Airports and the firms that run their assistance desks keep telling our dealers the same thing: too few people to push wheelchairs to the gates. I want an electric wheelchair that drives a traveller to the gate by itself and comes back empty. About 100 a year, sold and serviced by mobility dealers. Build cost should stay near €9,000. We're a metalworking shop with two fitters on assembly, and any plastics tool has to pay for itself within 500 chairs.

It carries 115 kg plus one under-seat bag (400 × 300 × 200 mm, 10 kg). Indoors only, on carpet and tile: 4 km/h, 10 km on a charge with someone aboard about half the way, 10 degree ramps fully loaded, 25 mm door and lift sills. No wider than 700 mm, able to turn right round inside a 1.7 m circle, and 80 kg at most. It must work with the 29.4 V three-pin charger our dealers already stock. It has to pass EN 12184, so no driving while it's charging.

People get on from the side as well as the front, and staff should be able to set the seat over at least 50 mm of height. The traveller needs a way to steer by hand and a way to stop it. It should notice people on every side. If the power dies it must stay put on a ramp, yet staff must be able to push it away; allow 450 N on whatever they pull by when it's loaded and stuck at a sill. Dealers will strap it down empty in a van.

# The design

## What the ramp and the sill ask

I size for the limits: 80 kg of chair, 115 kg of passenger and 10 kg of luggage, 205 kg in all. I take 60% of that on the rear wheels.

- **Ramp, 10 degrees:** 205 × 9.81 × sin 10° = 349 N, plus about 40 N of rolling drag. On 265 mm wheels that is 389 × 0.1325 / 2 = 26 N m a wheel.
- **Sill, 25 mm:** a 250 mm front wheel needs a push of 0.75 times its load, about 600 N or 40 N m a rear wheel. The rear wheels then need 1,207 × 0.0775 / 2 = 47 N m each.
- **Handle:** 450 N, with the seat at its highest.
- **Footplate:** people will stand on its front edge, 170 mm ahead of the front wheels. There 115 kg makes 192 N m, which the empty chair's 72 kg balances only if its centre of mass lies over 272 mm behind those wheels. That and the moulding's strength are still to be worked out.

## Turning without swivelling wheels

| Choice | Alternative | Why it loses |
|---|---|---|
| Fixed 250 mm front wheels with free rollers round the rim | 250 mm castors | With 50 mm of trail each sweeps 350 mm across, into the footplate |
| | 125 mm castors | At the sill they need 1.33 times their load, about 1,070 N, nearly all that the rear tyres carry |
| Spur gears, 25:1 | Worm gear | Hard to drive backwards, so the chair couldn't be pushed |
| | Gearless hub motors | 26 N m continuous needs a far larger motor |
| Steel frame | Welded aluminium | Lighter, but dearer; the mass limit allows steel |
| Cameras on the arms | Mast in front | Blocks the way in |

The rear wheels steer by their speed difference, so the chair turns about the middle of its rear axle. The footplate's front edge is an arc of 760 mm radius about that point, and the front wheels and fenders stay within it. A full turn takes 1.52 m. Short sprung arms give the front wheels about 12 mm of travel, which keeps all four wheels down once someone is aboard.

## Drives that hold, and let go

A 1.25 N m frameless motor sits in line with each wheel. Two stages of 17 to 85 teeth give 1.25 × 25 × 0.9 = 28 N m continuous against 26. Peak is 78 N m against 47 at the sill. At that peak the last pinion carries 78 / 0.0425 = 1.8 kN, about 470 MPa at the roots over 13 mm of face, so the teeth are hardened. The 20 mm wheel shaft overhangs its outer bearing by 36 mm: 600 N × 36 mm gives 28 MPa standing, and three times that in a knock.

The spring-applied brake gives 4 N m on the motor, 100 N m at the wheel; the ramp asks 23. Two red levers release the brakes through Bowden cables. Each holds a switch in while at home, so the drives stay dead with a brake released.

## A seat that lifts off

The base is a rear tray with the drives and a front frame with the seat post's socket, joined by two dowels and four M8 screws. Payload, seat and rack put about 1.5 kN on the post. At the joint the handle pull makes 450 N × 0.82 m = 370 N m: 67 MPa in each 30 × 40 × 2 rail and about 2.5 kN in each lower joint screw.

The 50 mm square post slides in a 55 × 2 socket. A 10 mm pin gives four heights, 20 mm apart. The 1 mm of play over 207 mm of engagement would let the cameras rock by 0.28 degrees, so a screw through one corner wedges the post into the opposite one.

The rack is a loop of 22 × 2 tube. Half the handle load on each post, 225 N × 359 mm, gives 140 MPa above its side plate. The shelf is 334 mm wide and about 220 mm deep, for the 300 × 200 mm bag.

## Arms that carry the eyes

The arms pivot beside the seat and swing 85 degrees up and back, which frees about 320 mm of the cushion's side. A stop screw sets the lowered position; a plunger latches it. The computer drives only when a switch and the latch's sensor confirm both arms down. Each pod holds an upright stereo camera. The right one carries joystick, power and reset buttons, the left one the screen. A lidar looks out over the battery hood.

## What 100 a year allows

A mould at an assumed €10,000 adds €20 a part over 500 chairs. That suits large covers. Small ones, and those with undercuts, are printed.

| Pieces | Material | Process and what it asks |
|---|---|---|
| Frames, tray, seat | S355 | Laser, bend, saw, MIG weld; closed tubes need vents |
| Gears, drive shafts, stub axles | 42CrMo4 | Turn, harden, grind seats; hob gears |
| Drive housings, swing arms, arm beams | 6061-T6 | Turn or mill, bores in one set-up |
| Fenders, shroud, back shell, arm panels | ABS | Injection mould; draft, 2.5 to 3 mm walls |
| Battery hood; footplate | PC-ABS V0; PA6-GF30 | Injection mould; ribs under the footplate |
| Pods, levers, caps, end panel | PA12 | Powder printing, no tools |
| Tyres, roller treads | Natural rubber | Moulded |
| Roller carriers | Wear steel | Laser, ream |

Motors, brakes, encoders, servo drives, computer, lidar, cameras, joystick, belt and bearings are bought.

## Power, leads and the stop circuit

A 29.4 V charger means seven lithium cells in series: 25.2 V, 10.5 Ah, 265 Wh. The ramp at 4 km/h takes 389 × 1.11 = 432 W, or 21 A at 80% efficiency; the pack gives 40 A, through a 30 A fuse. The charger's third pin bars driving.

Two stop knobs hang under the seat's rear corners. Their contacts cut the brakes' supply and the relays that feed the motors, and driving resumes only after the reset button. Arm leads leave near the pivots in slack loops. One plug under the seat lets the whole upper part come off.

## Assembly and service

1. Weld and coat the frames; join front frame to tray.
2. Fit the tray's electronics, then the drives, built on the bench.
3. Add wheels, front suspension, footplate, computer, lidar and covers. The last roller of each front wheel goes in while a fixture holds the ring open.
4. Build the seat with arms and rack, lower it in, pin and clamp it.
5. Fit battery and hood.

Two thumb screws free the hood, and the pack pulls out by its handle. For larger jobs the dealer draws pin and plug, slackens the clamp and lifts off the seat.

## Check against the brief

| Target | Verdict |
|---|---|
| Width 700 mm | Met: 615 mm over the arm pads |
| Turn in 1.7 m | Met: 1.52 m |
| 80 kg | Met on estimate: budget 62 kg, the pieces add up to about 72 kg; weigh the first chair |
| 115 kg passenger | To be tested: with the passenger on the seat's front edge, a 4 mm plate over the post would see about 270 MPa of its 355. That leaves too little for people who drop onto the seat, so the plate is 6 mm thick: 270 × (4/6)² = 120 MPa, for 0.6 kg more |
| Bag, 10 kg | Met: 334 × 220 mm of shelf for 300 × 200; 98 N × 123 mm over two tubes gives 10 MPa |
| 4 km/h, 10 degrees | To be tested on carpet: 28 N m continuous against 26 is a thin margin, and it rests on the 40 N of drag and 90% gear efficiency that I assume; the peak of 78 N m covers short ramps |
| 10 km | To be tested: 2.5 hours allow 106 W and I estimate 103 W. The flank sensors may use up the difference, so the run must be made with them fitted. Occupied all the way, about 9 km. A pack that has lost 3% to age falls short, so a larger one has to be sized |
| 25 mm sill | To be tested: torque suffices, but the rear tyres need a grip of 0.5 to push the front wheels up and 0.72 to climb up themselves |
| Hold on ramp | Brake met, 100 N m against 23; grip to be tested facing downhill, as only the rear wheels brake, and across the ramp, where the front rollers let the nose slide |
| Pushing, 450 N | To be tested: the handle loop sees 140 MPa, but a push forwards bends the 6 mm plate over the post to about 116, and with the seat at its highest a full pull comes close to lifting the front wheels: 417 N m against 474. That rests on my 60% at the rear, so the laden centre of mass must be calculated first |
| Seat height 50 mm | Met: 60 mm |
| Side entry | To be tried with users |
| Hand steering and stop | Steering fitted; stop **missed:** both knobs are out of sight, and reach is to be tried. One must move up beside the joystick, where the traveller sees it. How far the right pod has to grow, so that the knob's contacts clear the camera, has to be worked out; its leads join the arm's loop, whose clips are full and must be larger |
| Charger | Voltage met with seven cells; whether the dealers' plug fits the 16 mm three-pin socket is to be checked |
| Notice people on every side | **Missed:** cameras look ahead and the lidar covers about 150 degrees behind; nothing watches the flanks. Each side needs a wide-angle distance sensor that can halt the chair; its field has to be worked out, and the pair may draw 3 W at most, all that the 10 km leaves |
| Strapping down | Strength not shown: four eyes are fitted, two on the rear tube and two under the front foot tube, 65 mm above the floor. The front straps run forward under the footplate, clear of the fenders. A second pair at the rear would leave the front loose, and the anti-tip blocks would close one end of it to a threaded strap. Eyes and welds need a sum for the straps' tension plus 80 × 9.81 × 0.8 = 628 N when the van brakes at 0.8 g |
| EN 12184 | To be tested; charging bars driving |
| €9,000; tools within 500 chairs | Not costed; steel frames and printed small covers serve both. Before release, add up parts and hours, and set each mould against printing its part for 500 chairs |

## Blind flanks and a hidden stop

The model that follows has no flank sensors and no stop beside the joystick. Both hold up its release.

design.py (build123d, millimetres) builds the pieces and their assembly, and ends with product, the parts list, where each made piece names the folder of its shop programs. Its other words: bodies: what moves as one, the first standing still; joins: how the copies of a body hold; joints: a tree, each at 0 in the pose drawn; stops: copies that meet at the end of a range; couples: gears, screws, belts and cables; followers: pushed along until they touch; rolls: how it runs on the floor; springs: their two ends; cables: drawn only; order: each copy with the way it comes from, and how far; show: about six seconds of the product at work; along: threaded on before the wire is fixed; seat: steadied by a rider; carries: the load of its use; yearly: how many are made in a year; spec: the ratings, loads, sizes and flows of such a product; drives: what moves each axis; tools: tool points with their payload. Part 1 of 4:

FILE: design.py
"""Self-driving airport power chair: two driven rear wheels, two omni wheels, sensor arms and a luggage rack.
x is to the chair's right, y forward, z up; the origin is on the floor under the middle of the rear axle."""
import functools
from math import acos, atan2, cos, degrees, hypot, pi, radians, sin, sqrt, tan

from build123d import *


# ---------------------------------------------------------------- sizes
PITCH = {3: 0.5, 4: 0.7, 5: 0.8, 6: 1, 8: 1.25, 10: 1.5, 12: 1.75}
CLEAR = {2.9: 3.4, 3: 3.4, 3.5: 4, 3.9: 4.5, 4: 4.5, 5: 5.5, 6: 6.6, 8: 9}
PILOT = {2.9: 2.3, 3.5: 2.8, 3.9: 3.1}
BEARINGS = {"6000": (10, 26, 8), "6001": (12, 28, 8), "6004": (20, 42, 12), "6201": (12, 32, 10), "6804": (20, 32, 7)}
SEATS = {number: sizes[1] + 0.01 for number, sizes in BEARINGS.items()}  # H7: a standing outer ring slides in, its inner ring is pressed on the shaft
HUB_SEAT = BEARINGS["6201"][1] - 0.02  # N7: a turning outer ring is pressed in, its inner ring slides
LEAD_IN, END_PLAY = 0.5, 0.3
CLINCH_HOLE, STANDOFF_HOLE, RIVET_NUT_HOLE, RIVET_NUT_HEAD = 5.4, 4.2, 6, 7
RIVET_NUT_SEAT = [(RIVET_NUT_HOLE / 2, -10), (RIVET_NUT_HOLE / 2, (RIVET_NUT_HOLE - RIVET_NUT_HEAD) / 2), (RIVET_NUT_HEAD / 2, 0)]
SKIN, SHELL, DRAFT = 2.5, 3, 1  # walls of the small and the large covers, and their draft
CORNER, RIB_ROOT, SHUT_OFF = 1.5, 0.75, 3  # mouldings: inside radii between walls and at ribs, and the lean of edges at which the mould's halves shut
BUTTON_HOLE = 12.2  # panel hole of a 12 mm button or switch

# Rear wheels, along the axle from the tyre's middle, the hub from the chair's middle; turned pieces are lists of (diameter, length)
TRACK, TYRE_R, TYRE_W = 496, 132.5, 56
TREAD_GROOVE, TREAD_BAND, TREAD_NOTCHES = 7, 12, 60
RIM_R, RIM_LIP_R, RIM_AT = 108, 103, -26
RIM = [(2 * RIM_R, 44), (2 * RIM_LIP_R, 7)], [(208, 24), (40, 4), (200, 23)]
RIM_WEB = (-2, 2)
RIM_WINDOW_D, RIM_WINDOW_R, RIM_SCREW_R = 24, 72, 29
WHEEL_HUB = [(38, 10), (74, 8), (39.9, 6.5)], [(20, 24.5)]
WHEEL_HUB_AT = 228

# Drives: two spur stages of 5:1, motor in line with the wheel; stations from the chair's middle
MODULE, PINION_Z, WHEEL_Z, BACKLASH = 1, 17, 85, 0.06
LAY = MODULE * (PINION_Z + WHEEL_Z) / 2
PINION_D, WHEEL_D = MODULE * (PINION_Z + 2), MODULE * (WHEEL_Z + 2)
ROTOR_SHAFT_AT, BELL_AT, HOUSING_AT, STATOR_AT, CASE_AT, LAYSHAFT_AT, WHEEL_SHAFT_AT, COVER_AT = 50.7, 85, 93, 124, 140, 144, 165, 184
CASE_R, CASE_ROOM_R, CASE_FLOOR, GASKET_T, COVER_T, BOSS_D, BOSS_H = 55, 45, 12, 0.5, 12, 55, 42
CASE_H, CASE_RIM = COVER_AT - CASE_AT - GASKET_T, (CASE_R + CASE_ROOM_R) / 2
CASE_SCREWS = [(x, y) for x in (-30, LAY + 30) for y in (-40, 40)]
CASE_DOWELS, DOWEL_SLOT = [(LAY / 2, -CASE_RIM), (LAY / 2, CASE_RIM)], (4.02, 5)  # one dowel places the cover; the other, in a slot, only keeps it from turning
MOUNT_R, MOTOR_SCREW_R, BELL_SCREW_R, BRAKE_SCREW_R = 38, 28, 41, 36
ROTOR_SHAFT = [(10.98, 36.3), (12.01, 9), (16, 8), (39.96, 22), (44, 2), (23, 3), (20.01, 7), (14, 14.5), (PINION_D, 11)], []
LAYSHAFT = [(10.01, 8), (12.025, 11), (PINION_D, 17), (14, 4), (10.01, 8)], []
WHEEL_SHAFT = [(20.01, 31), (26, 10), (20.01, 12), (19.98, 33), (9.4, 3.5), (12, 18.5)], []
FIRST_GEAR = [(WHEEL_D, 10)], [(12, 10)]
OUTPUT_GEAR, GEAR_SHIM = ([(WHEEL_D, 13), (34, 5)], [(19.98, 18)]), (20.1, 26, 1)  # the shim keeps the hub off the bearing's outer ring
GEAR_HOLE_D, GEAR_HOLE_R = 18, 27
RETAINER_SCREWS = [(GEAR_HOLE_R * cos(radians(a)), GEAR_HOLE_R * sin(radians(a))) for a in (70, 180, -70)]  # driven through the output gear's holes, past the first gear
MOTOR_HOUSING = [(90, 47), (39.96, 3)], [(74, 4), (70.05, 27), (67, 7), (SEATS["6804"], 7), (28, 5)]
END_BELL = [(90, 8), (73.96, 3)], [(23, 3 - END_PLAY), (SEATS["6001"], 8 + END_PLAY)]
SEAL_SLEEVE = [(25, 10)], [(20.04, 10)]
MOTOR_LEAD_D, MOTOR_LEAD_AT = 7, 8.5
KEYS = {"brake": (4, 12, 11, 76), "first": (4, 8, 12, 157.5), "output": (6, 14, 20, 174), "wheel": (6, 18, 20, 240)}  # DIN 6885: width, length, shaft, station
KEY_DEPTH = {4: (2.5, 1.8), 6: (3.5, 2.8)}  # in the shaft, in the hub
BRAKE_D, BRAKE_L, BRAKE_BORE, BRAKE_WASHER = 87, 36.3, 25, (4.3, 12, 1.6)
MAGNET_SEAT, MAGNET_L, ENCODER_GAP, ENCODER_FLANGE, ENCODER_SCREWS = (6, 8), 10, 1, 3, [(0, -19), (0, 19)]  # the magnet stands clear of the brake's field

# Rear base
TRAY_X, TRAY_Y, TRAY_Z, TRAY_T, WALL_T = COVER_AT + COVER_T, (-83, 115), (58, 135), 3, 6
FLOOR = TRAY_Z[0] + TRAY_T
RAIL_X, RAIL_Z, COUPLING_T, COUPLING_Z, COUPLING_DOWEL = 90, 105, 8, (64, 149), (8, 20)
COUPLING_SCREWS = [(x, z) for x in (-RAIL_X, RAIL_X) for z in (74, 140)]  # under and over the rails, where a straight driver reaches them
COUPLING_Y, REAR_TUBE = TRAY_Y[1] + COUPLING_T, (20, 20, 2)
FENDER_X, FENDER_R, FENDER_CONE = (105, 277), 143, (118, 238)
WAIST = (14, 112, 113, 90)  # the fenders' inner section: centre y and z, half length, height
SKIRT_Z, APRON_SCREWS, FENDER_SCREWS = 120, [(-40, 127), (40, 127)], [(-16, 231), (16, 231)]
HOOD_X, HOOD_LOW, HOOD_TOP, HOOD_Y, HOOD_SCREW, HOOD_RIM = 104.5, 152, 260, (-88, 170), (145, 16), (9, 1.5)
SHELF_X, SHELF_TOP, SHELF_T, SHELF_Y, SHELF_LEG_Y = 126, 182, 2, (15, 157), (52, 106)
SHELF_SCREWS = [(x, y) for x in (-117, 117) for y in (60, 79, 98)]
BATTERY, BATTERY_Y, DOCK_T = (176, 126, 64), 91, 8
DOCK_SCREWS = [(x, BATTERY_Y + y) for x in (-60, 60) for y in (-40, 40)]
BATTERY_PLUG, BATTERY_PLUG_Y, BATTERY_SOCKET_X = (30, 14, 14), 59, 26
BOARD, BOARD_Y, BOARD_LIFT = (190, 66, 1.6), 72, 9
BOARD_SCREWS = [(x, y) for x in (-90, 0, 90) for y in (-28, 28)]
DRIVER, DRIVER_AT, DRIVER_SCREW_X = (76, 46, 19), (60, -48), 43
RESISTOR, RESISTOR_Y, RESISTOR_SCREWS = (65, 47, 26), 5, [(x, y) for x in (-17.5, 17.5) for y in (-18.5, 18.5)]
LEVER_AT, LEVER_STOP_R, LEVER_CRANK, LEVER_SWING, LEVER_T = (153, 80), 16, 12, 105, 14
LEVER_BUSH, BOWDEN_AT = ([(10, 8), (14, 2)], [(6.2, 10)]), (TRAY_X - LEVER_T - 1.5, 72)
FREEWHEEL_AT, FLAG_Y, FREEWHEEL_STROKE = (172, 104), 139, 2  # at home, the lever's flag holds its switch in by this stroke
TIP_AT, TIP_X, TIP_ARM_T, TIP_SCREWS = (-208, 75), 89, 6, [(-98, 88), (-98, 108)]
TIP_ROLLER = [(44, 3, 50), (50, 16), (50, 3, 44)], [(12.2, 22)]
TIP_BAR = [(12, 22.5), (16, 2 * TIP_X - 45), (12, 22.5)], []
TIP_BLOCK = (30, 40, 22)
EYE, EYES_X = (20, 2, 22), (166, 138)  # short tubes behind the tray and under the front foot tube: diameter, wall, length

# Front frame
WHEELBASE, OMNI_X, OMNI_R = 590, 242, 125
RAIL, KNEE_Y, SPLAY = (30, 40, 2), 357, 36
RAIL_Y = COUPLING_Y + COUPLING_T
CHEEK_X, CHEEK_T = 176, 6
OUTRIGGER_L = (CHEEK_X - RAIL_X) / sin(radians(SPLAY))
FOOT_TUBE, FOOT_TUBES_Y, FOOT_SCREW_X = (25, 25, 2), (535, 675), 120
FOOT_X, FOOT_Y, FOOT_Z, FOOT_BOW, GRIP_Y, MAT_T = 164, (400, 760), (110, 128), 10, 728, 2
DECK_Z, DECK_T = RAIL_Z + RAIL[1] / 2, 4
DECK_TOP = DECK_Z + DECK_T
SHROUD_X, SHROUD_Y, SHROUD_TOP, SHROUD_WINDOW = 127, (171, 372), 372, (HOOD_X + 2, 300 - DECK_TOP)
SHROUD_SCREWS = [(215, 15), (315, 15)]
SHROUD_PANEL, TOE_X, TOE_Y, TOE_SCREWS, HEEL_RIM = (91, 227, 2, 40), 74, 394, [(x, 385) for x in (-58, 0, 58)], (470, 7)
CHARGE_AT, CHARGE_HOLE, PIN_WAY = (220, 70), 16.5, 18  # in the shroud's left side
POST_Y, SOCKET, SOCKET_L, POST = 255, (55, 55, 2), 267, (50, 50, 3)  # precision tubes to EN 10305-5, the socket without an inner bead
POST_SHIFT, CLAMP_Z, CLAMP_BLOCK, CLAMP_SCREW_L = 0.45, 285, (52, 22, 15), 25  # a screw through one corner wedges the post into the opposite one
SOCKET_AT = (-POST_SHIFT, POST_Y - POST_SHIFT)
HEIGHT_PIN_Z, HEIGHT_PIN_D, HEIGHT_PIN_L, HEIGHT_STEP, HEIGHT_STEPS = 330, 10, 160, 20, 4
HEIGHT_BOSS, PULL_RING = (15, 2, 91), (14, 2.5)  # diameter, wall, length; radius, wire
HEIGHT_RANGE = HEIGHT_STEP * (HEIGHT_STEPS - 1)
COMPUTER, COMPUTER_Y, COMPUTER_SCREWS = (116, 58, 170), 324, [(x, y) for x in (-66, 66) for y in (-18, 18)]
LIDAR_Y, LIDAR_TOP, LIDAR_SCREW_X = 203, 346, 15

# Front suspension, from the wheel's centre
SWING_PIVOT, SWING_T, SWING_ANGLE, SPRING_Y, SPRING_SEAT, SPRING_L, SPRING_D, SPRING_WIRE = (-95, 14), 21, 7, 40, 12, 65, 22, 3.5
PIVOT_BORE, PIVOT_GAP, LUG_T, GUIDE_FLANGE = 23, 1.5, 5, 2  # the bore and the flange of a 20 x 23 bush
SWING_X, SPRING_X, SWING_HEEL, BUFFER_H = CHEEK_X + CHEEK_T + PIVOT_GAP, CHEEK_X + CHEEK_T + PIVOT_GAP + SWING_T / 2, -24, 20
CHEEK_SCREWS, SCREW_WELL = [(-50, 36), (72, 22)], 11
PIVOT_PIN, PIVOT_SPIGOT, PIVOT_THREAD, PIVOT_KEY = ([(12.95, 5), (19.95, SWING_T + 2 * PIVOT_GAP + 0.25), (30, 2.5)], []), 13, (10, 18), 8
STUB_AXLE = [(22, 2), (17.04, SWING_T), (16, 21.5), (11.99, 31), (7.7, 3), (10, 11)], []
SPRING_GUIDE = [(7.08, 4), (SPRING_D, GUIDE_FLANGE), (14.4, 24)], []
DOME_X, DOME_R = 166, 120

# Omni wheels: roller axes from the wheel's centre, and half lengths
ROLLER_PAIRS, LARGE_AT, LARGE_HALF, SMALL_AT, SMALL_HALF = 5, 95, 40, 108, 30.3
ROLLER_STEP = 360 / ROLLER_PAIRS
RIB_PITCH, RIB_GAP, RIB_DEPTH = 8, 2.4, 1.4
CARRIER_T, CARRIER_FOOT, CARRIER_FORK, CARRIER_SEAT, CARRIER_SCREWS = 12, 61, (31.5, 37.5), 19, [(69, -6.5), (69, 6.5)]
CARRIER_HOLE, AXLE_SEAT = 5.2, (6.05, 6.4)  # the screws fit closely, and place the carriers
LARGE_CORE = [(43.4, 20, 47), (47, 2 * LARGE_HALF - 40), (47, 20, 43.4)], [(41.4, 22.5, 40), (8, 35), (40, 22.5, 41.4)]  # with its bushes it floats 1 mm between two carriers
CORE_HOLE_D, CORE_HOLE_R = 11, 14
SMALL_CORE = [(19, 2 * SMALL_HALF)], [(8, 2 * SMALL_HALF)]
OMNI_HUB = [(42, 14), (76, CARRIER_T), (42, 12)], [(HUB_SEAT, 36), (27, 2)]
OMNI_HUB_AT, OMNI_PLATE_T, INNER_PLATE_T, HUB_SCREW_R, OMNI_WINDOW_D, OMNI_WINDOW_R = -20, 4, 8, 30, 14, 47
CIRCLIP_GROOVE = (33.7, 2.7, 4)  # DIN 472 for a bore of 32: diameter, from, to
INNER_SPACER, OUTER_SPACER = ([(17, 12)], [(12.2, 12)]), ([(31.8, 12)], [(27, 12)])

# Seat
SEAT_TUBE, SEAT_X, SEAT_Z, SEAT_FRONT, SEAT_TUBES_Y = (25, 30, 2), 178, (405, 435), 470, (222, 300, 457.5)
SEAT_IN, SEAT_MID = SEAT_X - SEAT_TUBE[0], sum(SEAT_Z) / 2
MOUNT_X, MOUNT_Y, MOUNT_T, MOUNT_LOW, HARNESS_AT = 112, (192, 330), 6, 376, (75, 261)
JUNCTION, JUNCTION_SCREW_X = (84, 40, 22), 48
SEAT_CLIP, ARM_CLIP, CLIP_SCREW, CLIP_D, CLIP_RISE = (102, 275), (45, -31.5), 13, 8, 5.2
PAN_H, PAN_T, PAN_SLOPE, PAN_SCREWS = 30, 4, 30, [(x, y) for x in (-130, 130) for y in SEAT_TUBES_Y[::2]]
PAN_TUBE, PAN_TUBE_Y = (20, 20, 1.5), 120  # carries the pan under the sitter's hips
SEAT_PLAN = [(152, 32, 60), (212, 175, 200), (212, 510, 50)]
CUSHION_TOP, CUSHION_DISH, CUSHION_RAKE = 530, 1200, 1
CLOTH, HEM, ZIP, ZIP_PULL_H = 1, 16, (22, 5, 1.2), 262  # the seat's cover is turned in by the hem; the zip's place before the shell, width and thickness
BACK_POST, BACK_POST_X, BACK_POST_SPAN, BACK_SCREW_H = (20, 20, 2), 140, (20, 400), 281
BACK_X, BACK_NARROWS, BACK_SPAN, BACK_R, BACK_SET, BACK_SHELL_T, BACK_CUSHION_T = 194, 6, (203, 452), 470, 13, 3, 55

# Arms, from their pivots
ARM_PIVOT, ARM_SLOPE, ARM_L, ARM_R, ARM_X, ARM_T, ARM_SWING = (260, 397), 54, 348, 50, 273, 26, 85  # the swing ends just before the pad meets the rear fender
ARM_WALL, ARM_FLOOR, ARM_ROOT, ARM_PLATE_T = 8, 4, 12, 10
ARM_STOP_R, ARM_STOP_ANGLE, ARM_SWITCH_ANGLE, ARM_SLOT, ARM_LEAD_R = 32, 22, 46, (13.3, 8), -33
LATCH_AT, LATCH_HOLE, LATCH_THREAD, LATCH_TRAVEL, SET_GAP = (70, -33), 10.5, 26, 8, 0.7  # latch and switch are set this far from the beam
PANEL_R, PANEL_T, PANEL_SPIGOT, PANEL_SCREWS = 44, 7, 3, [(120, 0), (270, 0)]
PAD_X, PAD_W, PAD_T, PAD_FRAME_T, PAD_FRAME_SCREWS, PAD_SCREWS = 286, 43, 11, 15, (228, 262), (-100, 10)
PAD_LINE, PAD_BEND = [(-160, 311), (96, 311), (130, 283)], 40
POD_X, POD_W, POD_R, POD_NOSE, POD_TILT, POD_SCREWS = 236, 64, 53, 122, 20, [(-18, 26), (-30, -12), (12, -30)]
POD_FACE, RING_T, CAMERA, CAMERA_SET, CAMERA_DROP, CAMERA_SCREW, LENSES = 2 * POD_R / cos(radians(POD_TILT)), 4, (90, 25, 22), 25, 3, 39, (-28, 14, 28)
STICK_AT, STICK_SCREW = (18, 23), 17  # forward of the pod's centre, and from its inner face
CONSOLE, CONSOLE_T, POD_SEAM = (9, 49, -15, 69), 2, (55, 1, 0.6, 23)  # the plate under the joystick; the seam's radius, width and depth, and where it crosses roof and floor
BUTTONS, BUTTON_TABS = {"Power": (19, 57), "Reset": (39, 57)}, (-2.5, 2.5)  # on that plate
SCREEN, SCREEN_AT, SCREEN_LEAN, HOLDER_SCREWS = (74, 154, 8), (-268, 527, 763), 20, [(42, 16), (42, 28)]
SCREEN_LEAD, STALK_SCREW, HOLDER_FOOT, STALK_GRIP, POD_ROOF = (10, 17), (82, 38), 8, 28, 6

# Rack: the tube's corners as (y, z)
RACK_X, RACK_D, RACK_WALL, RACK_BEND, RACK_FOOT, LEAN, RACK_POST_L = 167, 22, 2, 35, (-5, 385), 7, 423
RACK_HANDLE, RACK_TAIL, RACK_HOOP = (-110, 867), (-250, 354), (-276, 516)
RACK_NECK = (RACK_FOOT[0] - RACK_POST_L * sin(radians(LEAN)), RACK_FOOT[1] + RACK_POST_L * cos(radians(LEAN)))
RACK_PATH = [(0, *RACK_HANDLE), *[(RACK_X, *p) for p in (RACK_HANDLE, RACK_NECK, RACK_FOOT, RACK_TAIL, RACK_HOOP)], (0, *RACK_HOOP)]
RACK_SHEET_T, RACK_SHEET_H, RACK_PLATE_T = 1, 295, 4
RACK_SLEEVE, SLEEVE_HOLE = ([(13.8, 23.2)], [(8.5, 23.2)]), 14
RACK_BOLTS, BELT_BOLT, STOP_AT, STOP_SCREWS = [(80, SEAT_MID), (190, SEAT_MID)], (22, 490), (204, 42, 392), [(29, 442), (55, 442)]
HOOP_L = hypot(RACK_HOOP[0] - RACK_TAIL[0], RACK_HOOP[1] - RACK_TAIL[1])
END_PANEL_X, END_PANEL_TOP, END_PANEL_D, END_SCREWS = 155.5, HOOP_L - 11.5, 27, [(x, y) for x in (-120, 120) for y in (45, 115)]
LAMP, LAMP_LEAD_X = (258, 11, 10), 100

# Planes that pieces are drawn on
BACK = Plane((0, *RACK_FOOT), (1, 0, 0), (0, -cos(radians(LEAN)), -sin(radians(LEAN))))  # y up the posts, z to the rear
BACK_MOUTH = Plane((0, BACK_SPAN[0] + 12, -40), z_dir=(0, 1, -tan(radians(SHUT_OFF))))  # the open ends of the back shell's channels
HOOP = Plane((0, *RACK_TAIL), (1, 0, 0), (0, RACK_TAIL[1] - RACK_HOOP[1], RACK_HOOP[0] - RACK_TAIL[0]))
POD_FRONT = Plane((POD_NOSE - POD_R * tan(radians(POD_TILT)), 0, POD_W / 2), (sin(radians(POD_TILT)), cos(radians(POD_TILT)), 0), (cos(radians(POD_TILT)), -sin(radians(POD_TILT)), 0))
SHROUD_FRONT = Plane((0, SHROUD_Y[1], 0), (-1, 0, 0), (0, cos(radians(DRAFT)), sin(radians(DRAFT))))
POD_TOP = Plane((0, POD_R, 0), (0, 0, 1), (0, 1, 0))  # x outward, y forward
POD_AT = (ARM_PIVOT[0] + ARM_L * cos(radians(ARM_SLOPE)), ARM_PIVOT[1] + ARM_L * sin(radians(ARM_SLOPE)))
GLASS = Plane((0, 0, 0), (1, 0, 0), (0, -cos(radians(SCREEN_LEAN)), sin(radians(SCREEN_LEAN))))
CUT, KEEP = Mode.SUBTRACT, Mode.INTERSECT


# ---------------------------------------------------------------- sketches and features
def polar(r, angle):
    return r * cos(radians(angle)), r * sin(radians(angle))


def ring(r, count, start=0):
    return [polar(r, start + 360 * k / count) for k in range(count)]


def spun(point, angle):
    return polar(hypot(*point[:2]), degrees(atan2(point[1], point[0])) + angle) + tuple(point[2:])


def rounded_path(corners, closed):
    """Lines and tangent arcs through (point, radius) corners."""
    stops = []
    for k, (p, r) in enumerate(corners):
        if not r:
            stops.append((p, None, p))
            continue
        a, b = ((corners[(k + step) % len(corners)][0] - p).normalized() for step in (-1, 1))
        half = acos(a.dot(b)) / 2
        stops.append((p + a * (r / tan(half)), p + (a + b).normalized() * (r / sin(half) - r), p + b * (r / tan(half))))
    edges = []
    for k, (start, middle, end) in enumerate(stops):
        if middle is not None:
            edges.append(Edge.make_three_point_arc(start, middle, end))
        onward = stops[(k + 1) % len(stops)][0]
        if (closed or k + 1 < len(stops)) and (onward - end).length > 1e-6:
            edges.append(Edge.make_line(end, onward))
    return Wire(edges)


def outline(points):
    """A sketch from corners (x, y) or (x, y, radius)."""
    if sum(a[0] * b[1] - a[1] * b[0] for a, b in zip(points, points[1:] + points[:1])) < 0:
        points = points[::-1]
    return Face(rounded_path([(Vector(*p[:2]), p[2] if len(p) > 2 else 0) for p in points], True))


def both_sides(points):
    return points + [(-p[0], *p[1:]) for p in points[::-1] if p[0]]


def rect(x0, x1, y0, y1, r=0):
    return outline([(x0, y0, r), (x1, y0, r), (x1, y1, r), (x0, y1, r)])


def centred(w, h, r=0):
    return rect(-w / 2, w / 2, -h / 2, h / 2, r)


def stadium(x0, x1, r):
    return rect(x0 - r, x1 + r, -r, r, r)


def discs(d, points=((0, 0),)):
    return [Pos(*p) * Face(Wire.make_circle(d / 2)) for p in points]


def arc_slot(r, width, a0, a1):
    inner, outer, mid = r - width / 2, r + width / 2, (a0 + a1) / 2
    tips = [Vector(polar(r, a)) + Vector(polar(width / 2, a + way)) for a, way in ((a0, -90), (a1, 90))]
    return Face(Wire([Edge.make_three_point_arc(*p) for p in ([polar(outer, a) for a in (a0, mid, a1)], (polar(outer, a1), tips[1], polar(inner, a1)),
                                                              [polar(inner, a) for a in (a1, mid, a0)], (polar(inner, a0), tips[0], polar(outer, a0)))]))


def beside(points, by):
    """An open line, shifted to its left."""
    ways = [(Vector(b) - Vector(a)).normalized() for a, b in zip(points, points[1:])]
    left = [Vector(-w.Y, w.X) for w in ways]
    return [tuple(Vector(p) + (a + b) * (by / (1 + a.dot(b))))[:2] for p, a, b in zip(points, left[:1] + left, left + left[-1:])]


def strip(points, t, r):
    """The section of a sheet that is bent along a middle line, with inside radius r."""
    turns = [0] + [(b[0] - a[0]) * (c[1] - b[1]) - (b[1] - a[1]) * (c[0] - b[0]) for a, b, c in zip(points, points[1:], points[2:])] + [0]
    sides = [[(*p, 0 if not turn else r if turn * side > 0 else r + t) for p, turn in zip(beside(points, side * t / 2), turns)] for side in (1, -1)]
    return outline(sides[0] + sides[1][::-1])


def pad(sketch, z0, z1, plane=Plane.XY, mode=Mode.ADD):
    """Extrudes a sketch between two heights over a plane."""
    faces = [plane.offset(min(z0, z1)) * f for f in (sketch if isinstance(sketch, list) else [sketch])]
    return extrude(faces, amount=abs(z1 - z0), dir=plane.z_dir, mode=mode)


def drafted(sketch, z0, z1, angle=DRAFT, plane=Plane.XY, mode=Mode.ADD):
    """Extrudes a sketch from one height to another, narrowing on the way."""
    way = plane.z_dir * (z1 - z0)
    faces = [plane.offset(z0) * f for f in (sketch if isinstance(sketch, list) else [sketch])]
    return add([Solid.extrude_taper(f if f.normal_at().dot(way) > 0 else -f, way, angle) for f in faces], mode=mode)


def leaning_side(hand, x, z):
    """A cover's drafted side through (x, z), on the right or the left; y runs up it, z outward."""
    return Plane((hand * x, 0, z), (0, hand, 0), (hand * cos(radians(DRAFT)), 0, sin(radians(DRAFT))))


def holes(d, points, z0, z1, plane=Plane.XY):
    pad(discs(d, points), z0, z1, plane, CUT)


def blind(d, points, z, depth, plane=Plane.XY, tapped=False):
    """Drilled holes from height z, downward if depth is negative; under a thread the core hole goes three pitches on."""
    way, core = depth / abs(depth), d - PITCH[d] if tapped else d
    end = depth + way * 3 * (d - core)
    section = [(0, 0), (d / 2, 0), (d / 2, depth)] + [(core / 2, depth), (core / 2, end)] * tapped + [(0, end + way * 0.3 * core)]
    hole = Solid.revolve(Plane.XZ * outline(section), 360, Axis.Z)
    add([plane.location * Pos(*p, z) * hole for p in points], mode=CUT)


def spin(points, mode=Mode.ADD):
    """Revolves corners (radius, z) about the z axis."""
    return revolve(Plane.XZ * outline(points), Axis.Z, mode=mode)


def contour(steps, inside=False, lead=LEAD_IN):
    """(radius, z) along steps of (diameter, length) or (diameter, length, end diameter), with a lead-in on each open edge."""
    way, z, points = -1 if inside else 1, 0, []
    spans = [(s[0] / 2, s[1], s[-1 if len(s) > 2 else 0] / 2) for s in steps]
    for k, (r0, length, r1) in enumerate(spans):
        rise = way * (r0 - spans[k - 1][2]) if k else 2 * lead
        fall = way * (r1 - spans[k + 1][0]) if k + 1 < len(spans) else 2 * lead
        c0, c1 = (lead if step >= 2 * lead and r0 == r1 else 0 for step in (rise, fall))
        points += [(r0 - way * c0, z), (r0, z + c0), (r1, z + length - c1), (r1 - way * c1, z + length)]
        z += length
    return [p for k, p in enumerate(points) if not k or p != points[k - 1]]


def length_of(turned_piece, steps=None):
    return sum(step[1] for step in turned_piece[0][:steps])


def turn(turned_piece):
    outside, inside = turned_piece
    spin(contour(outside) + (contour(inside, True)[::-1] if inside else [(0, length_of(turned_piece)), (0, 0)]))


def soft_block(sketch, z0, z1, low, high, plane=Plane.XY):
    """An extrusion with its lower and upper edges rounded."""
    with BuildPart() as block:
        pad(sketch, z0, z1)
        for end, r in ((0, low), (-1, high)):
            if r:
                fillet(block.faces().sort_by(Axis.Z)[end].edges(), r)
    return plane.location * block.part


def hump(sketch, z0, z1, r, angle=DRAFT):
    """A drafted extrusion with its far edges rounded."""
    with BuildPart() as block:
        drafted(sketch, z0, z1, angle)
        fillet(block.faces().sort_by(Axis.Z)[-1 if z1 > z0 else 0].edges(), r)
    return block.part


def edges_on(part, *skins):
    """The part's edges in which those sets of faces meet."""
    return [edge for edge in part.edges() if all(Compound(faces).distance_to(edge @ 0.5) < 1e-3 for faces in skins)]


def box_tube(section, length, start=(0, 0), end=(0, 0)):
    """Box tube along z; each end is sawn at (mitre, bevel)."""
    w, h, wall = section
    pad(centred(w, h, 2 * wall), -2 * w, length + 2 * w)
    pad(centred(w - 2 * wall, h - 2 * wall, wall), -2 * w, length + 2 * w, mode=CUT)
    for z, (mitre, bevel), keep in ((0, start, Keep.TOP), (length, end, Keep.BOTTOM)):
        split(bisect_by=Plane((0, 0, z), z_dir=(-tan(radians(mitre)), -tan(radians(bevel)), 1)), keep=keep)


def round_tube(d, wall, length):
    pad(discs(d), 0, length)
    holes(d - 2 * wall, [(0, 0)], 0, length)


def rivet_nut_holes(section, stations):
    """Countersunk holes in a box tube's +y wall, in which M4 rivet nuts lie flush."""
    hole = Solid.revolve(Plane.XZ * outline([(0, -10), *RIVET_NUT_SEAT, (0, 0)]), 360, Axis.Z)
    add([Pos(0, section[1] / 2, z) * Rot(-90, 0, 0) * hole for z in stations], mode=CUT)


def teeth(count, z0, z1):
    """Cuts 20 degree involute teeth; a tooth stands on +x."""
    pitch = MODULE * count / 2
    base, root, tip = pitch * cos(radians(20)), pitch - 1.25 * MODULE, pitch + 1.25 * MODULE
    involute = lambda r: tan(acos(min(base / r, 1))) - acos(min(base / r, 1))
    half_gap = lambda r: degrees(pi / 2 / count + BACKLASH / 2 / pitch + involute(r) - involute(pitch))
    low = max(base, root)
    flanks = [[polar(r, side * half_gap(r)) for r in (low, (low + tip) / 2, tip)] for side in (-1, 1)]
    floor = [flanks[1][0], *[polar(root, side * half_gap(root)) for side in (1, -1) if root < base], flanks[0][0]]
    gap = Face(Wire([Edge.make_three_point_arc(*flanks[0]), Edge.make_line(flanks[0][2], flanks[1][2]), Edge.make_three_point_arc(*flanks[1][::-1]),
                     *[Edge.make_line(a, b) for a, b in zip(floor, floor[1:])]]))
    pad([Rot(0, 0, (k + 0.5) * 360 / count) * gap for k in range(count)], z0, z1, mode=CUT)


def key_sketch(key, shaft_at):
    w, length, _, at = KEYS[key]
    return Pos(0, at - shaft_at) * centred(w, length, w / 2)


def key_floor(key):
    return KEYS[key][2] / 2 - KEY_DEPTH[KEYS[key][0]][0]


def key_roof(key):
    return KEYS[key][2] / 2 + KEY_DEPTH[KEYS[key][0]][1]


def key_seat(key, shaft_at):
    pad(key_sketch(key, shaft_at), key_floor(key), KEYS[key][2] / 2 + 1, Plane.YZ, CUT)


def keyway(key, length):
    pad(rect(0, key_roof(key), -KEYS[key][0] / 2, KEYS[key][0] / 2), 0, length, mode=CUT)


def snap_hooks(window, on_radius, under, root):
    """Five hooks of a cap that snap through round windows."""
    r = window / 2
    hook = Solid.revolve(Plane.XZ * outline([(r - 2, root), (r - 2, under - 4), (r - 0.8, under - 4), (r + 0.6, under - 0.8), (r + 0.6, under), (r - 0.1, under), (r - 0.1, root)]), 50, Axis.Z)
    add([Rot(0, 0, 72 * k) * Pos(on_radius, 0) * Rot(0, 0, -25) * hook for k in range(5)])


def left_hand(piece, about=Plane.XZ):
    with BuildPart() as left:
        mirror(piece, about=about)
    return left.part


# ---------------------------------------------------------------- drives
def make_gear_case():
    with BuildPart() as case:
        pad(stadium(0, LAY, CASE_R), 0, CASE_H)
        pad(stadium(0, LAY, CASE_ROOM_R), CASE_FLOOR, CASE_H, mode=CUT)
        holes(40, [(0, 0)], 0, CASE_FLOOR)  # the motor's spigot
        holes(SEATS["6000"], [(LAY, 0)], CASE_FLOOR - 8, CASE_FLOOR)  # seat of a 6000 bearing
        holes(20, [(LAY, 0)], CASE_FLOOR - 9, CASE_FLOOR)
        chamfer([e for e in case.edges().filter_by(GeomType.CIRCLE).filter_by_position(Axis.Z, CASE_FLOOR, CASE_FLOOR) if e.radius < 15], LEAD_IN)
        holes(CLEAR[4], ring(MOTOR_SCREW_R, 4, 45), 0, CASE_FLOOR)
        holes(8, ring(MOTOR_SCREW_R, 4, 45), CASE_FLOOR - 4.5, CASE_FLOOR)
        blind(4, CASE_SCREWS, CASE_H, -10, tapped=True)
        blind(4, CASE_DOWELS, CASE_H, -8)
    return case.part


def dowel_slot():
    return Pos(*CASE_DOWELS[1]) * centred(*DOWEL_SLOT, DOWEL_SLOT[0] / 2)


def make_gear_cover():
    with BuildPart() as cover:
        pad(stadium(0, LAY, CASE_R), 0, COVER_T)
        pad(discs(BOSS_D), 0, BOSS_H)
        holes(SEATS["6004"], [(0, 0)], 0, 34)  # seat of two 6004 bearings
        holes(35, [(0, 0)], 0, BOSS_H)  # seat of a 25 x 35 x 7 lip seal
        holes(SEATS["6000"], [(LAY, 0)], 0, 8 + END_PLAY)
        holes(20, [(LAY, 0)], 0, 9)
        chamfer([e for e in cover.edges().filter_by(GeomType.CIRCLE).group_by(Axis.Z)[0] if e.radius < 25], LEAD_IN)
        holes(CLEAR[4], CASE_SCREWS, 0, COVER_T)
        holes(7.5, CASE_SCREWS, COVER_T - 4.5, COVER_T)
        holes(4, CASE_DOWELS[:1], 0, COVER_T)
        pad(dowel_slot(), 0, COVER_T, mode=CUT)
        holes(6, ring(MOUNT_R, 4, 45), 0, COVER_T)  # open to the grease: their screws go in with thread sealant
        blind(4, RETAINER_SCREWS, 0, 7, tapped=True)
    return cover.part


def make_case_gasket():
    with BuildPart() as gasket:
        pad(stadium(0, LAY, CASE_R), 0, GASKET_T)
        pad(stadium(0, LAY, CASE_ROOM_R), 0, GASKET_T, mode=CUT)
        holes(CLEAR[4], CASE_SCREWS + CASE_DOWELS, 0, GASKET_T)
    return gasket.part


def make_bearing_retainer():
    with BuildPart() as retainer:
        pad(discs(67), 0, 2.5)
        holes(37, [(0, 0)], 0, 2.5)
        holes(CLEAR[4], RETAINER_SCREWS, 0, 2.5)
    return retainer.part


def make_motor_housing():
    with BuildPart() as housing:
        turn(MOTOR_HOUSING)
        blind(4, ring(BELL_SCREW_R, 4, 45), 0, 10, tapped=True)
        holes(4, ring(MOTOR_SCREW_R, 4, 45), 37, length_of(MOTOR_HOUSING))
        holes(MOTOR_LEAD_D, [(0, MOTOR_LEAD_AT)], -50, 0, Plane.YZ)
    return housing.part


def make_end_bell():
    with BuildPart() as bell:  # its back is the brake's friction face
        turn(END_BELL)
        holes(CLEAR[4], ring(BELL_SCREW_R, 4, 45), 0, length_of(END_BELL))
        holes(4, ring(BRAKE_SCREW_R, 3), 0, length_of(END_BELL))
    return bell.part


def make_rotor_shaft():
    with BuildPart() as shaft:
        turn(ROTOR_SHAFT)
        teeth(PINION_Z, length_of(ROTOR_SHAFT, -1), length_of(ROTOR_SHAFT))
        key_seat("brake", ROTOR_SHAFT_AT)
        blind(MAGNET_SEAT[0], [(0, 0)], 0, MAGNET_SEAT[1])  # centres the encoder's magnet
    return shaft.part


def make_layshaft():
    with BuildPart() as shaft:
        turn(LAYSHAFT)
        teeth(PINION_Z, length_of(LAYSHAFT, 2), length_of(LAYSHAFT, 3))
        key_seat("first", LAYSHAFT_AT)
    return shaft.part


def make_wheel_shaft():
    with BuildPart() as shaft:  # M12 at its end
        turn(WHEEL_SHAFT)
        key_seat("output", WHEEL_SHAFT_AT)
        key_seat("wheel", WHEEL_SHAFT_AT)
    return shaft.part


def make_first_gear():
    with BuildPart() as gear:
        turn(FIRST_GEAR)
        teeth(WHEEL_Z, 0, length_of(FIRST_GEAR))
        keyway("first", length_of(FIRST_GEAR))
        holes(GEAR_HOLE_D, ring(GEAR_HOLE_R, 6, 30), 0, length_of(FIRST_GEAR))
    return gear.part


def make_output_gear():
    with BuildPart() as gear:
        turn(OUTPUT_GEAR)
        teeth(WHEEL_Z, 0, length_of(OUTPUT_GEAR, 1))
        keyway("output", length_of(OUTPUT_GEAR))
        holes(GEAR_HOLE_D, ring(GEAR_HOLE_R, 6), 0, length_of(OUTPUT_GEAR))
    return gear.part


def make_seal_sleeve():
    with BuildPart() as sleeve:
        turn(SEAL_SLEEVE)
    return sleeve.part


# ---------------------------------------------------------------- rear wheels
def make_wheel_hub():
    with BuildPart() as hub:
        turn(WHEEL_HUB)
        keyway("wheel", length_of(WHEEL_HUB))
        holes(6, ring(RIM_SCREW_R, 5), 0, length_of(WHEEL_HUB))
    return hub.part


def make_rim():
    with BuildPart() as rim:
        turn(RIM)
        holes(CLEAR[6], ring(RIM_SCREW_R, 5), 0, length_of(RIM))
        holes(RIM_WINDOW_D, ring(RIM_WINDOW_R, 10), 0, length_of(RIM))
    return rim.part


def make_tyre():
    side, g = TYRE_W / 2, TREAD_GROOVE
    half = [(117, side, 20), (TYRE_R - 3, side - 2.5, 8), (TYRE_R - 0.3, g + 1.6), (TYRE_R - 2.8, g + 1), (TYRE_R - 2.8, g - 1), (TYRE_R, g - 1.6)]
    notch = Solid.extrude(Plane.XZ.offset(-1.6) * outline([(TYRE_R - 2.8, TREAD_BAND + 1), (TYRE_R - 5.5, side - 6), (TYRE_R - 11, side + 1), (TYRE_R + 1, side + 1), (TYRE_R + 1, TREAD_BAND + 1)]), (0, -3.2, 0))
    with BuildPart() as tyre:
        spin([(RIM_R, RIM_AT), (RIM_R, RIM_AT + length_of(RIM, 1)), (RIM_LIP_R, RIM_AT + length_of(RIM, 1)), (RIM_LIP_R, RIM_AT + length_of(RIM))] + half + [(p[0], -p[1], *p[2:]) for p in half[::-1]])
        add([Rot(0, 0, (k + flip / 360) * 360 / TREAD_NOTCHES) * Rot(flip, 0, 0) * notch for flip in (0, 180) for k in range(TREAD_NOTCHES)], mode=CUT)
    return tyre.part


def make_wheel_cap():
    web = RIM_WEB[1]
    with BuildPart() as cap:
        spin([(0, 28), (16, 28, 60), (84, 22.5), (86, 24.5), (99.6, 24.5, 1.5), (99.6, web), (97.4, web), (97.4, 22), (87, 22), (85, 20), (16, 25.5, 60), (0, 25.5)])
        snap_hooks(RIM_WINDOW_D, RIM_WINDOW_R, RIM_WEB[0], 22.5)
    return cap.part


# ---------------------------------------------------------------- rear base
def make_rear_tray():
    (y0, y1), (z0, z1), h = TRAY_Y, TRAY_Z, TRAY_T / 2
    with BuildPart() as tray:
        pad(strip([(y0 + h, z1), (y0 + h, z0 + h), (y1 - h, z0 + h), (y1 - h, z1)], TRAY_T, TRAY_T), -TRAY_X, TRAY_X, Plane.YZ)
        holes(3, SHELF_SCREWS + both_sides([(DRIVER_AT[0] + s * DRIVER_SCREW_X, DRIVER_AT[1]) for s in (-1, 1)]), z0, FLOOR)
        holes(STANDOFF_HOLE, [(x, BOARD_Y + y) for x, y in BOARD_SCREWS], z0, FLOOR)
        holes(3, APRON_SCREWS, 0, -y0, Plane.XZ)
        holes(4, [(x, RESISTOR_Y + y) for x, y in RESISTOR_SCREWS], z0, FLOOR)
        holes(6, both_sides([BOWDEN_AT]), -y1, 0, Plane.XZ)  # the Bowden sheaths pass here, and stop on the coupling bars
        holes(CLEAR[8], COUPLING_SCREWS[::2], -y1, 0, Plane.XZ)
        holes(BUTTON_HOLE + 0.8, both_sides([FREEWHEEL_AT]), -y1, 0, Plane.XZ)
    return tray.part


def make_rear_tube():
    with BuildPart() as tube:  # takes the anti-tip arms' moment to the drive walls
        box_tube(*TUBES["rear_tube"])
        holes(5, [(0, TRAY_X)], 0, 20, Plane.XZ)  # vent
    return tube.part


def make_lashing_eye():
    with BuildPart() as eye:
        round_tube(*EYE)
    return eye.part


def make_coupling_bar():
    (low, high), x0, x1 = COUPLING_Z, RAIL_X - 20, RAIL_X + 13
    with BuildPart() as bar:  # takes the front frame's moment to the drive wall
        pad(outline([(x0, low, 4), (TRAY_X, low), (TRAY_X, SKIRT_Z), (x1, SKIRT_Z, 1.5), (x1, high, 6), (x0, high, 6)]), 0, COUPLING_T)
        holes(8, COUPLING_SCREWS[2:], 0, COUPLING_T)
        holes(COUPLING_DOWEL[0] - 0.02, [(RAIL_X, RAIL_Z)], 0, COUPLING_T)
        holes(3, [BOWDEN_AT], 0, COUPLING_T)
        holes(BUTTON_HOLE, [FREEWHEEL_AT], 0, COUPLING_T)
    return bar.part


def make_drive_wall():
    (y0, y1), (z0, z1), lever = TRAY_Y, (z - TYRE_R for z in TRAY_Z), Vector(LEVER_AT[0], LEVER_AT[1] - TYRE_R)
    nose = [(135, z0 - 3, 20), (lever.X + 18, lever.Y - 6, 10), (lever.X + 18, lever.Y + 21, 8), (138, lever.Y + 21, 10), (COUPLING_Y + 4, z1 + 8, 14)]
    with BuildPart() as wall:
        pad(outline([(y0 - 23, z0 - 3, 5), *nose, (52, 42, 30), (24, 107, 8), (-24, 107, 8), (-48, 42, 30), (y0 - 3, z1 + 10, 20), (y0 - 3, z0 + 38, 8), (y0 - 23, z0 + 23, 5)]), 0, WALL_T)
        pad(outline(both_sides([(34, 46, 6), (19, 84, 6)])), 0, WALL_T, mode=CUT)
        holes(BOSS_D + 0.3, [(0, 0)], 0, WALL_T)
        holes(CLEAR[6], ring(MOUNT_R, 4, 45), 0, WALL_T)
        holes(4, [(y, z - TYRE_R) for y, z in FENDER_SCREWS] + [lever + Vector(polar(LEVER_STOP_R, LEVER_SWING / 2))], 0, WALL_T)
        holes(6, [lever], 0, WALL_T)
    return wall.part


def fender_body(wall, past=0):
    """The fender's skin, or the room under it, which runs past its ends: a low waist that swells into the arch over the tyre."""
    def row(x):
        t = min(max((x - FENDER_CONE[0]) / (FENDER_CONE[1] - FENDER_CONE[0]), 0), 1)
        t = t * t / 0.375 if t < 0.25 else 1 - (1 - t) ** 2 / 0.375 if t > 0.75 else (t - 0.125) / 0.75
        lip = 4 * (max(x - 255, 0) / 22) ** 2
        return [a + (b - a) * t for a, b in zip(WAIST, (0, TYRE_R, FENDER_R - lip, FENDER_R - lip))]
    x0, x1, sections = FENDER_X[0] - wall - past, FENDER_X[1] + wall + past, []
    for x in (x0 + (x1 - x0) * k / 16 for k in range(17)):
        (y, z, long, high), onward = row(x), row(x + 1)
        long, high = long - wall * hypot(1, onward[2] - long), high - wall * hypot(1, onward[3] + onward[1] - high - z)
        arch = [Vector(x, y + long * cos(radians(a)), z + high * sin(radians(a))) for a in range(-15, 196, 15)]
        sections.append(Wire([Edge.make_spline(arch, parameters=list(range(len(arch)))), Edge.make_line(arch[-1], arch[0])]))
    return Solid.make_loft(sections)


def fender_skirts():
    """What lies under the fender's edges, which sweep up over the tyre; a slope leads from the rear one down to the front one."""
    with BuildPart() as under:
        pad(outline([(60, 50), (60, SKIRT_Z), (140, SKIRT_Z, 60), (262, 196, 30), (290, 240), (320, 240), (320, 50)]), -40, 200, Plane.XZ)
        split(bisect_by=Plane((0, 0, 240), z_dir=(0, *polar(1, 2 * SHUT_OFF))), keep=Keep.BOTTOM)
        pad(outline([(60, 50), (60, SKIRT_Z), (158, SKIRT_Z, 60), (225, 168, 40), (320, 174), (320, 50)]), -200, 0, Plane.XZ)
    return under.part


@functools.cache
def make_right_rear_fender():
    x, low, inside = TRAY_X + WALL_T, FENDER_SCREWS[0][1] - 8, fender_body(SKIN)
    with BuildPart() as tab:  # lies on the drive wall
        drafted(rect(x - 0.25, x + 2.55, -26, 26, 1), low + 45, low, 0.6)
    with BuildPart() as room:
        add(inside)
        add(tab.part, mode=CUT)
        fillet(edges_on(room, tab.faces(), inside.faces()), RIB_ROOT)
    with BuildPart() as fender:
        add(fender_body(0))
        add([room.part, fender_skirts()], mode=CUT)
        holes(CLEAR[4], FENDER_SCREWS, x - 1, x + 3, Plane.YZ)
    return fender.part


def make_left_rear_fender():
    return left_hand(make_right_rear_fender(), Plane.YZ)


def make_rear_apron():
    (y, z, long, high), x, screws = WAIST, FENDER_X[0] - 0.3, APRON_SCREWS
    skin = lambda wall: Pos(y, z) * Face(Wire([Edge.make_ellipse(long - wall, high - wall)]))
    with BuildPart() as apron:
        pad(rect(-x, x, -120, -60), SKIRT_Z, HOOD_LOW - 0.5)
        pad(skin(SKIN), -x, x, Plane.YZ, CUT)
        pad([rect(at - 7, at + 7, -120, TRAY_Y[0]) for at, _ in screws], SKIRT_Z, screws[0][1] + 7)
        pad(skin(0), -x, x, Plane.YZ, KEEP)
        pad([Pos(s * (TIP_X + TIP_ARM_T / 2), SKIRT_Z) * centred(16, 24, 5) for s in (-1, 1)], 60, 120, Plane.XZ, CUT)  # the anti-tip arms pass here
        holes(CLEAR[3], screws, 60, 120, Plane.XZ)
        holes(6.6, screws, 5 - TRAY_Y[0], 120, Plane.XZ)
    return apron.part


def hood_side(inset):
    y0, y1 = HOOD_Y
    line = beside([(y1, HOOD_LOW - 20), (y1 - 2.5, HOOD_TOP), (5, HOOD_TOP), (y0 + 12, 186), (y0 - 7, HOOD_LOW - 20)], inset)
    return outline([(*p, r and r - inset) for p, r in zip(line, (0, 16, 90, 50, 0))])


def hood_body(wall):
    x = HOOD_X - HOOD_RIM[0] + wall / 2
    with BuildPart() as field:  # the face lies a little below its rim
        pad(rect(-x, x, HOOD_LOW + 6 - wall, 300, 12 + wall), -140 - wall, 120, Plane.XZ)
        pad(hood_side(HOOD_RIM[1] + wall), -HOOD_X, HOOD_X, Plane.YZ, CUT)
    with BuildPart() as body:
        pad(hood_side(wall), -HOOD_X - 2, HOOD_X + 2, Plane.YZ)
        for s in (-1, 1):
            split(bisect_by=leaning_side(s, HOOD_X - wall, HOOD_LOW), keep=Keep.BOTTOM)
        fillet([e for e in body.edges() if abs(e.center().X) > 50 and e.center().Z > HOOD_LOW - 10], 8 - wall)
        split(bisect_by=Plane.XY.offset(HOOD_LOW))
        add(field.part, mode=CUT)
    return body.part


HOOD_ARCH, HOOD_WAY = MOTOR_HOUSING[0][0][0] + 4, (96, SHELF_TOP + 30)  # the motors pass under the hood's sides, and the cables out to the shroud


def hood_way():
    x, top = HOOD_WAY
    return outline(both_sides([(x + (top - z) * tan(radians(SHUT_OFF)), z, r) for z, r in ((HOOD_LOW - 10, 0), (top, 6))]))

def make_battery_hood():
    with BuildPart() as hood:
        add(hood_body(0))
        add(hood_body(SHELL), mode=CUT)
        holes(HOOD_ARCH, [(0, TYRE_R)], -HOOD_X, HOOD_X, Plane.YZ)
        pad(hood_way(), -HOOD_Y[1] - 1, 12 - HOOD_Y[1], Plane.XZ, CUT)
        for s in (-1, 1):
            holes(CLEAR[4], [(s * HOOD_SCREW[0], HOOD_SCREW[1])], -SHELL - 1, 1, leaning_side(s, HOOD_X, HOOD_LOW))
    return hood.part


BATTERY_SOCKET_SCREWS = both_sides([(BATTERY_SOCKET_X, BATTERY_PLUG_Y)])


def make_battery_shelf():
    (y0, y1), (leg0, leg1), h = SHELF_Y, SHELF_LEG_Y, SHELF_T / 2
    leg = [(HOOD_X - SHELL - h + (HOOD_LOW - z) * tan(radians(DRAFT)), z) for z in (FLOOR + h, SHELF_TOP - h)]
    with BuildPart() as shelf:  # its legs lean as the hood's sides do
        pad(strip(both_sides([(SHELF_X, FLOOR + h), *leg]), SHELF_T, SHELF_T), -y1, -y0, Plane.XZ)
        pad([rect(s * 93, s * 130, y0, leg0) for s in (-1, 1)], FLOOR, SHELF_TOP, mode=CUT)
        pad(rect(leg1, y1 + 20, 40, FLOOR + 12), -130, 130, Plane.YZ, CUT)
        for s in (-1, 1):
            side = leaning_side(s, HOOD_X, HOOD_LOW)
            pad(rect(s * leg1, s * (y1 + 20), -110, HOOD_SCREW[1] - 10, 8), -10, 0, side, CUT)
            holes(CLINCH_HOLE, [(s * HOOD_SCREW[0], HOOD_SCREW[1])], -10, 0, side)
        holes(CLEAR[3], SHELF_SCREWS, FLOOR, FLOOR + SHELF_T)
        holes(CLINCH_HOLE, DOCK_SCREWS + BATTERY_SOCKET_SCREWS, SHELF_TOP - SHELF_T, SHELF_TOP)
        pad([Pos(0, BATTERY_PLUG_Y) * centred(37, 21, 3), rect(-42, 42, 80, 134, 8)], SHELF_TOP - SHELF_T, SHELF_TOP, mode=CUT)  # the socket, and the way to the main fuse
    return shelf.part


def make_battery_dock():
    x, y, screws = BATTERY[0] / 2, BATTERY[1] / 2, [(a, b - BATTERY_Y) for a, b in DOCK_SCREWS]
    latch = [(x + 0.3, DOCK_T), (x + 0.3, DOCK_T + 29.7), (x - 0.7, DOCK_T + 30.7), (x - 0.7, DOCK_T + 31.5), (x + 1.8, DOCK_T + 40), (x + 4, DOCK_T + 46), (x + 6, DOCK_T + 45), (x + 3.3, DOCK_T + 36), (x + 3.3, DOCK_T)]
    with BuildPart() as dock:  # its barbs slope both ways, so that one hand pulls the pack out
        pad(centred(2 * x + 6.6, 2 * y + 6.6, 9), 0, DOCK_T + 14)
        pad([centred(2 * x + 0.6, 2 * y + 0.6, 6), centred(2 * x + 10, 36)], DOCK_T, DOCK_T + 14, mode=CUT)
        pad([outline([(s * a, b) for a, b in latch]) for s in (-1, 1)], -15, 15, Plane.XZ)
        pad(centred(90, 90, 10), 0, DOCK_T, mode=CUT)
        holes(CLEAR[4], screws, 0, DOCK_T)
        holes(9, screws, 3, DOCK_T)
    return dock.part


def make_power_board():
    with BuildPart() as board:
        pad(centred(*BOARD[:2], 2), 0, BOARD[2])
        holes(3.2, BOARD_SCREWS, 0, BOARD[2])
    return board.part


def make_brake_lever():
    half = [(7, 26, 8.5), (25, 7, 10), (45, 7, 6)]
    flank = [(*spun((FLAG_Y - LEVER_AT[0], LEVER_AT[1] - FREEWHEEL_AT[1] + along), LEVER_SWING), 1.5) for along in (-8, 4.5)]
    with BuildPart() as lever:  # laid forward, it draws the wire 10 mm and stops 15 degrees past the dead centre
        add(soft_block(outline([(-14, 0, 9), *half, *[(x, -y, r) for x, y, r in half[::-1]]]), 0, LEVER_T, 0, 1.5))
        pad(discs(5, [(LEVER_CRANK, 0)]), LEVER_T, LEVER_T + 3)  # the wire's eye hangs here
        pad(discs(8, [(LEVER_CRANK, 0)]), LEVER_T + 3, LEVER_T + 5)
        pad(outline([*[(x, -y, r) for x, y, r in flank], *flank[::-1]]), LEVER_T / 2, TRAY_X - FREEWHEEL_AT[0] + 6)  # the flag for the freewheel switch, with a flank for either side
        holes(10.5, [(0, 0)], 0, LEVER_T)
        holes(14.6, [(0, 0)], length_of(LEVER_BUSH, 1) - 0.4, LEVER_T)
        pad(arc_slot(LEVER_STOP_R, 7.5, -LEVER_SWING / 2, LEVER_SWING / 2), 0, 4.6, mode=CUT)
    return lever.part


def make_lever_bush():
    with BuildPart() as bush:
        turn(LEVER_BUSH)
    return bush.part


def make_anti_tip_block():
    with BuildPart() as block:
        pad(centred(*TIP_BLOCK[:2]), 0, TIP_BLOCK[2])
        blind(6, [(0, -10), (0, 10)], TIP_BLOCK[2], -13, tapped=True)
    return block.part


def make_anti_tip_arm():
    y, z = TIP_AT
    with BuildPart() as arm:
        pad(outline([(TRAY_Y[0] - 4, 80, 4), (TRAY_Y[0] - 4, 126, 4), (-168, 131, 55), (y - 19, z - 3, 12), (y + 3, z - 19, 12), (-158, 108, 35), (-112, 106, 10), (-109, 80, 4)]), 0, TIP_ARM_T)
        holes(CLEAR[6], TIP_SCREWS + [TIP_AT], 0, TIP_ARM_T)
    return arm.part


def make_anti_tip_bar():
    with BuildPart() as bar:
        turn(TIP_BAR)
        blind(6, [(0, 0)], 0, 13, tapped=True)
        blind(6, [(0, 0)], length_of(TIP_BAR), -13, tapped=True)
    return bar.part


def make_anti_tip_roller():
    with BuildPart() as roller:
        turn(TIP_ROLLER)
    return roller.part


# ---------------------------------------------------------------- front base
def make_coupling_plate():
    (low, high), x0, x1, dowel = COUPLING_Z, RAIL_X - 16, RAIL_X + 14.6, COUPLING_DOWEL[0] + 0.1
    with BuildPart() as plate:
        pad(outline(both_sides([(x0 - 12, RAIL_Z - 20, 10), (x0, low, 4), (x1, low, 5), (x1, high, 5), (x0, high, 4), (x0 - 12, RAIL_Z + 20, 10)])), 0, COUPLING_T)
        pad([Pos(0, RAIL_Z) * stadium(-50, 50, 11), Pos(-RAIL_X, RAIL_Z) * stadium(-1, 1, dowel / 2 + 0.1)], 0, COUPLING_T, mode=CUT)
        holes(dowel, [(RAIL_X, RAIL_Z)], 0, COUPLING_T)
        holes(CLEAR[8], COUPLING_SCREWS, 0, COUPLING_T)
    return plate.part


TUBES = {  # section, length, (mitre, bevel) at each end
    "rear_tube": (REAR_TUBE, 2 * TRAY_X),
    "base_rail": (RAIL, KNEE_Y - RAIL_Y, (0, 0), (-SPLAY / 2, 0)),
    "outrigger": (RAIL, OUTRIGGER_L, (SPLAY / 2, 0), (SPLAY - 90, 0)),
    "deck_tube": (RAIL, 2 * RAIL_X - RAIL[0]),
    "foot_tube": (FOOT_TUBE, 2 * CHEEK_X),
    "post_socket": (SOCKET, SOCKET_L),
    "seat_post": (POST, SEAT_Z[0] - MOUNT_T - DECK_TOP),
    "seat_rail": (SEAT_TUBE, SEAT_FRONT - 4),
    "seat_tube": (SEAT_TUBE, 2 * SEAT_IN),
    "pan_tube": (PAN_TUBE, 2 * SEAT_IN),
    "back_tube": (BACK_POST, 2 * SEAT_IN),
    "back_post": (BACK_POST, BACK_POST_SPAN[1] - BACK_POST_SPAN[0]),
    "arm_stub": (SEAT_TUBE, ARM_X - PIVOT_GAP - ARM_PLATE_T - SEAT_X),
}


def make_base_rail():
    with BuildPart() as rail:
        box_tube(*TUBES["base_rail"])
    return rail.part


def make_outrigger():
    with BuildPart() as tube:
        box_tube(*TUBES["outrigger"])
    return tube.part


def make_deck_tube():
    with BuildPart() as tube:
        box_tube(*TUBES["deck_tube"])
        holes(5, [(0, TUBES["deck_tube"][1] / 2)], 0, RAIL[1], Plane.XZ)  # vent
    return tube.part


def make_foot_tube():
    with BuildPart() as tube:
        box_tube(*TUBES["foot_tube"])
        holes(CLEAR[3.9], [(0, CHEEK_X + s * FOOT_SCREW_X) for s in (-1, 1)], -20, 20, Plane.XZ)
    return tube.part


def make_deck():
    flange = [(SHROUD_X - SHELL - DECK_T / 2 + (DECK_T - z) * tan(radians(DRAFT)), z) for z in (28, DECK_T / 2)]
    with BuildPart() as deck:  # the shroud is screwed to its flanges
        pad(outline(both_sides([(108, SHROUD_Y[0], 16), (108, SHROUD_Y[1], 16), (TOE_X, SHROUD_Y[1], 4), (TOE_X, TOE_Y, 8)])), 0, DECK_T)
        pad(strip(both_sides(flange), DECK_T, DECK_T), -SHROUD_SCREWS[1][0] - 12, 12 - SHROUD_SCREWS[0][0], Plane.XZ)
        for s in (-1, 1):
            holes(4, [(s * y, z) for y, z in SHROUD_SCREWS], -10, 0, leaning_side(s, SHROUD_X, DECK_T))
        holes(4, [(x, COMPUTER_Y + y) for x, y in COMPUTER_SCREWS] + TOE_SCREWS, 0, DECK_T)
        holes(12, [(0, POST_Y)], 0, DECK_T)  # drains the socket
        pad([rect(-66, 66, 181, 204, 8), rect(-52, 52, 306, 362, 8)], 0, DECK_T, mode=CUT)  # air rises through these past the computer's fins
    return deck.part


def make_post_socket():
    with BuildPart() as socket:
        box_tube(*TUBES["post_socket"])
        holes(HEIGHT_PIN_D + 0.1, [(POST_SHIFT, HEIGHT_PIN_Z - DECK_TOP)], -SOCKET[0], SOCKET[0], Plane.YZ)
        holes(CLEAR[8], [(0, CLAMP_Z - DECK_TOP)], -SOCKET[0], 0, Plane.YZ.rotated((0, 0, 45)))
    return socket.part


def make_clamp_block():
    (reach, wide, t), corner = CLAMP_BLOCK, SOCKET[0] / sqrt(2)
    half = [(corner - wide / 2 + 2, wide / 2 - 2), (corner - wide / 2 + 2, wide / 2), (reach, wide / 2, 3)]
    with BuildPart() as block:  # its vee is welded on the socket's corner
        pad(outline([(corner, 0, 2), *half, *[(p[0], -p[1], *p[2:]) for p in half[::-1]]]), 0, t)
        holes(8, [(0, t / 2)], 0, reach, Plane.YZ)
    return block.part


def make_height_pin_boss():
    with BuildPart() as boss:  # leads the pin in from the shroud's side, so that the hand that draws it stays out from under the seat
        round_tube(*HEIGHT_BOSS)
    return boss.part


def make_lidar_bracket():
    y = SOCKET_AT[1] - SOCKET[1] / 2 - LIDAR_Y - 1
    with BuildPart() as bracket:
        pad(strip([(-20, 1), (y, 1), (y, 19)], 2, 2), -22, 22, Plane.YZ)
        holes(CLEAR[3], both_sides([(LIDAR_SCREW_X, 0)]), 0, 2)
    return bracket.part
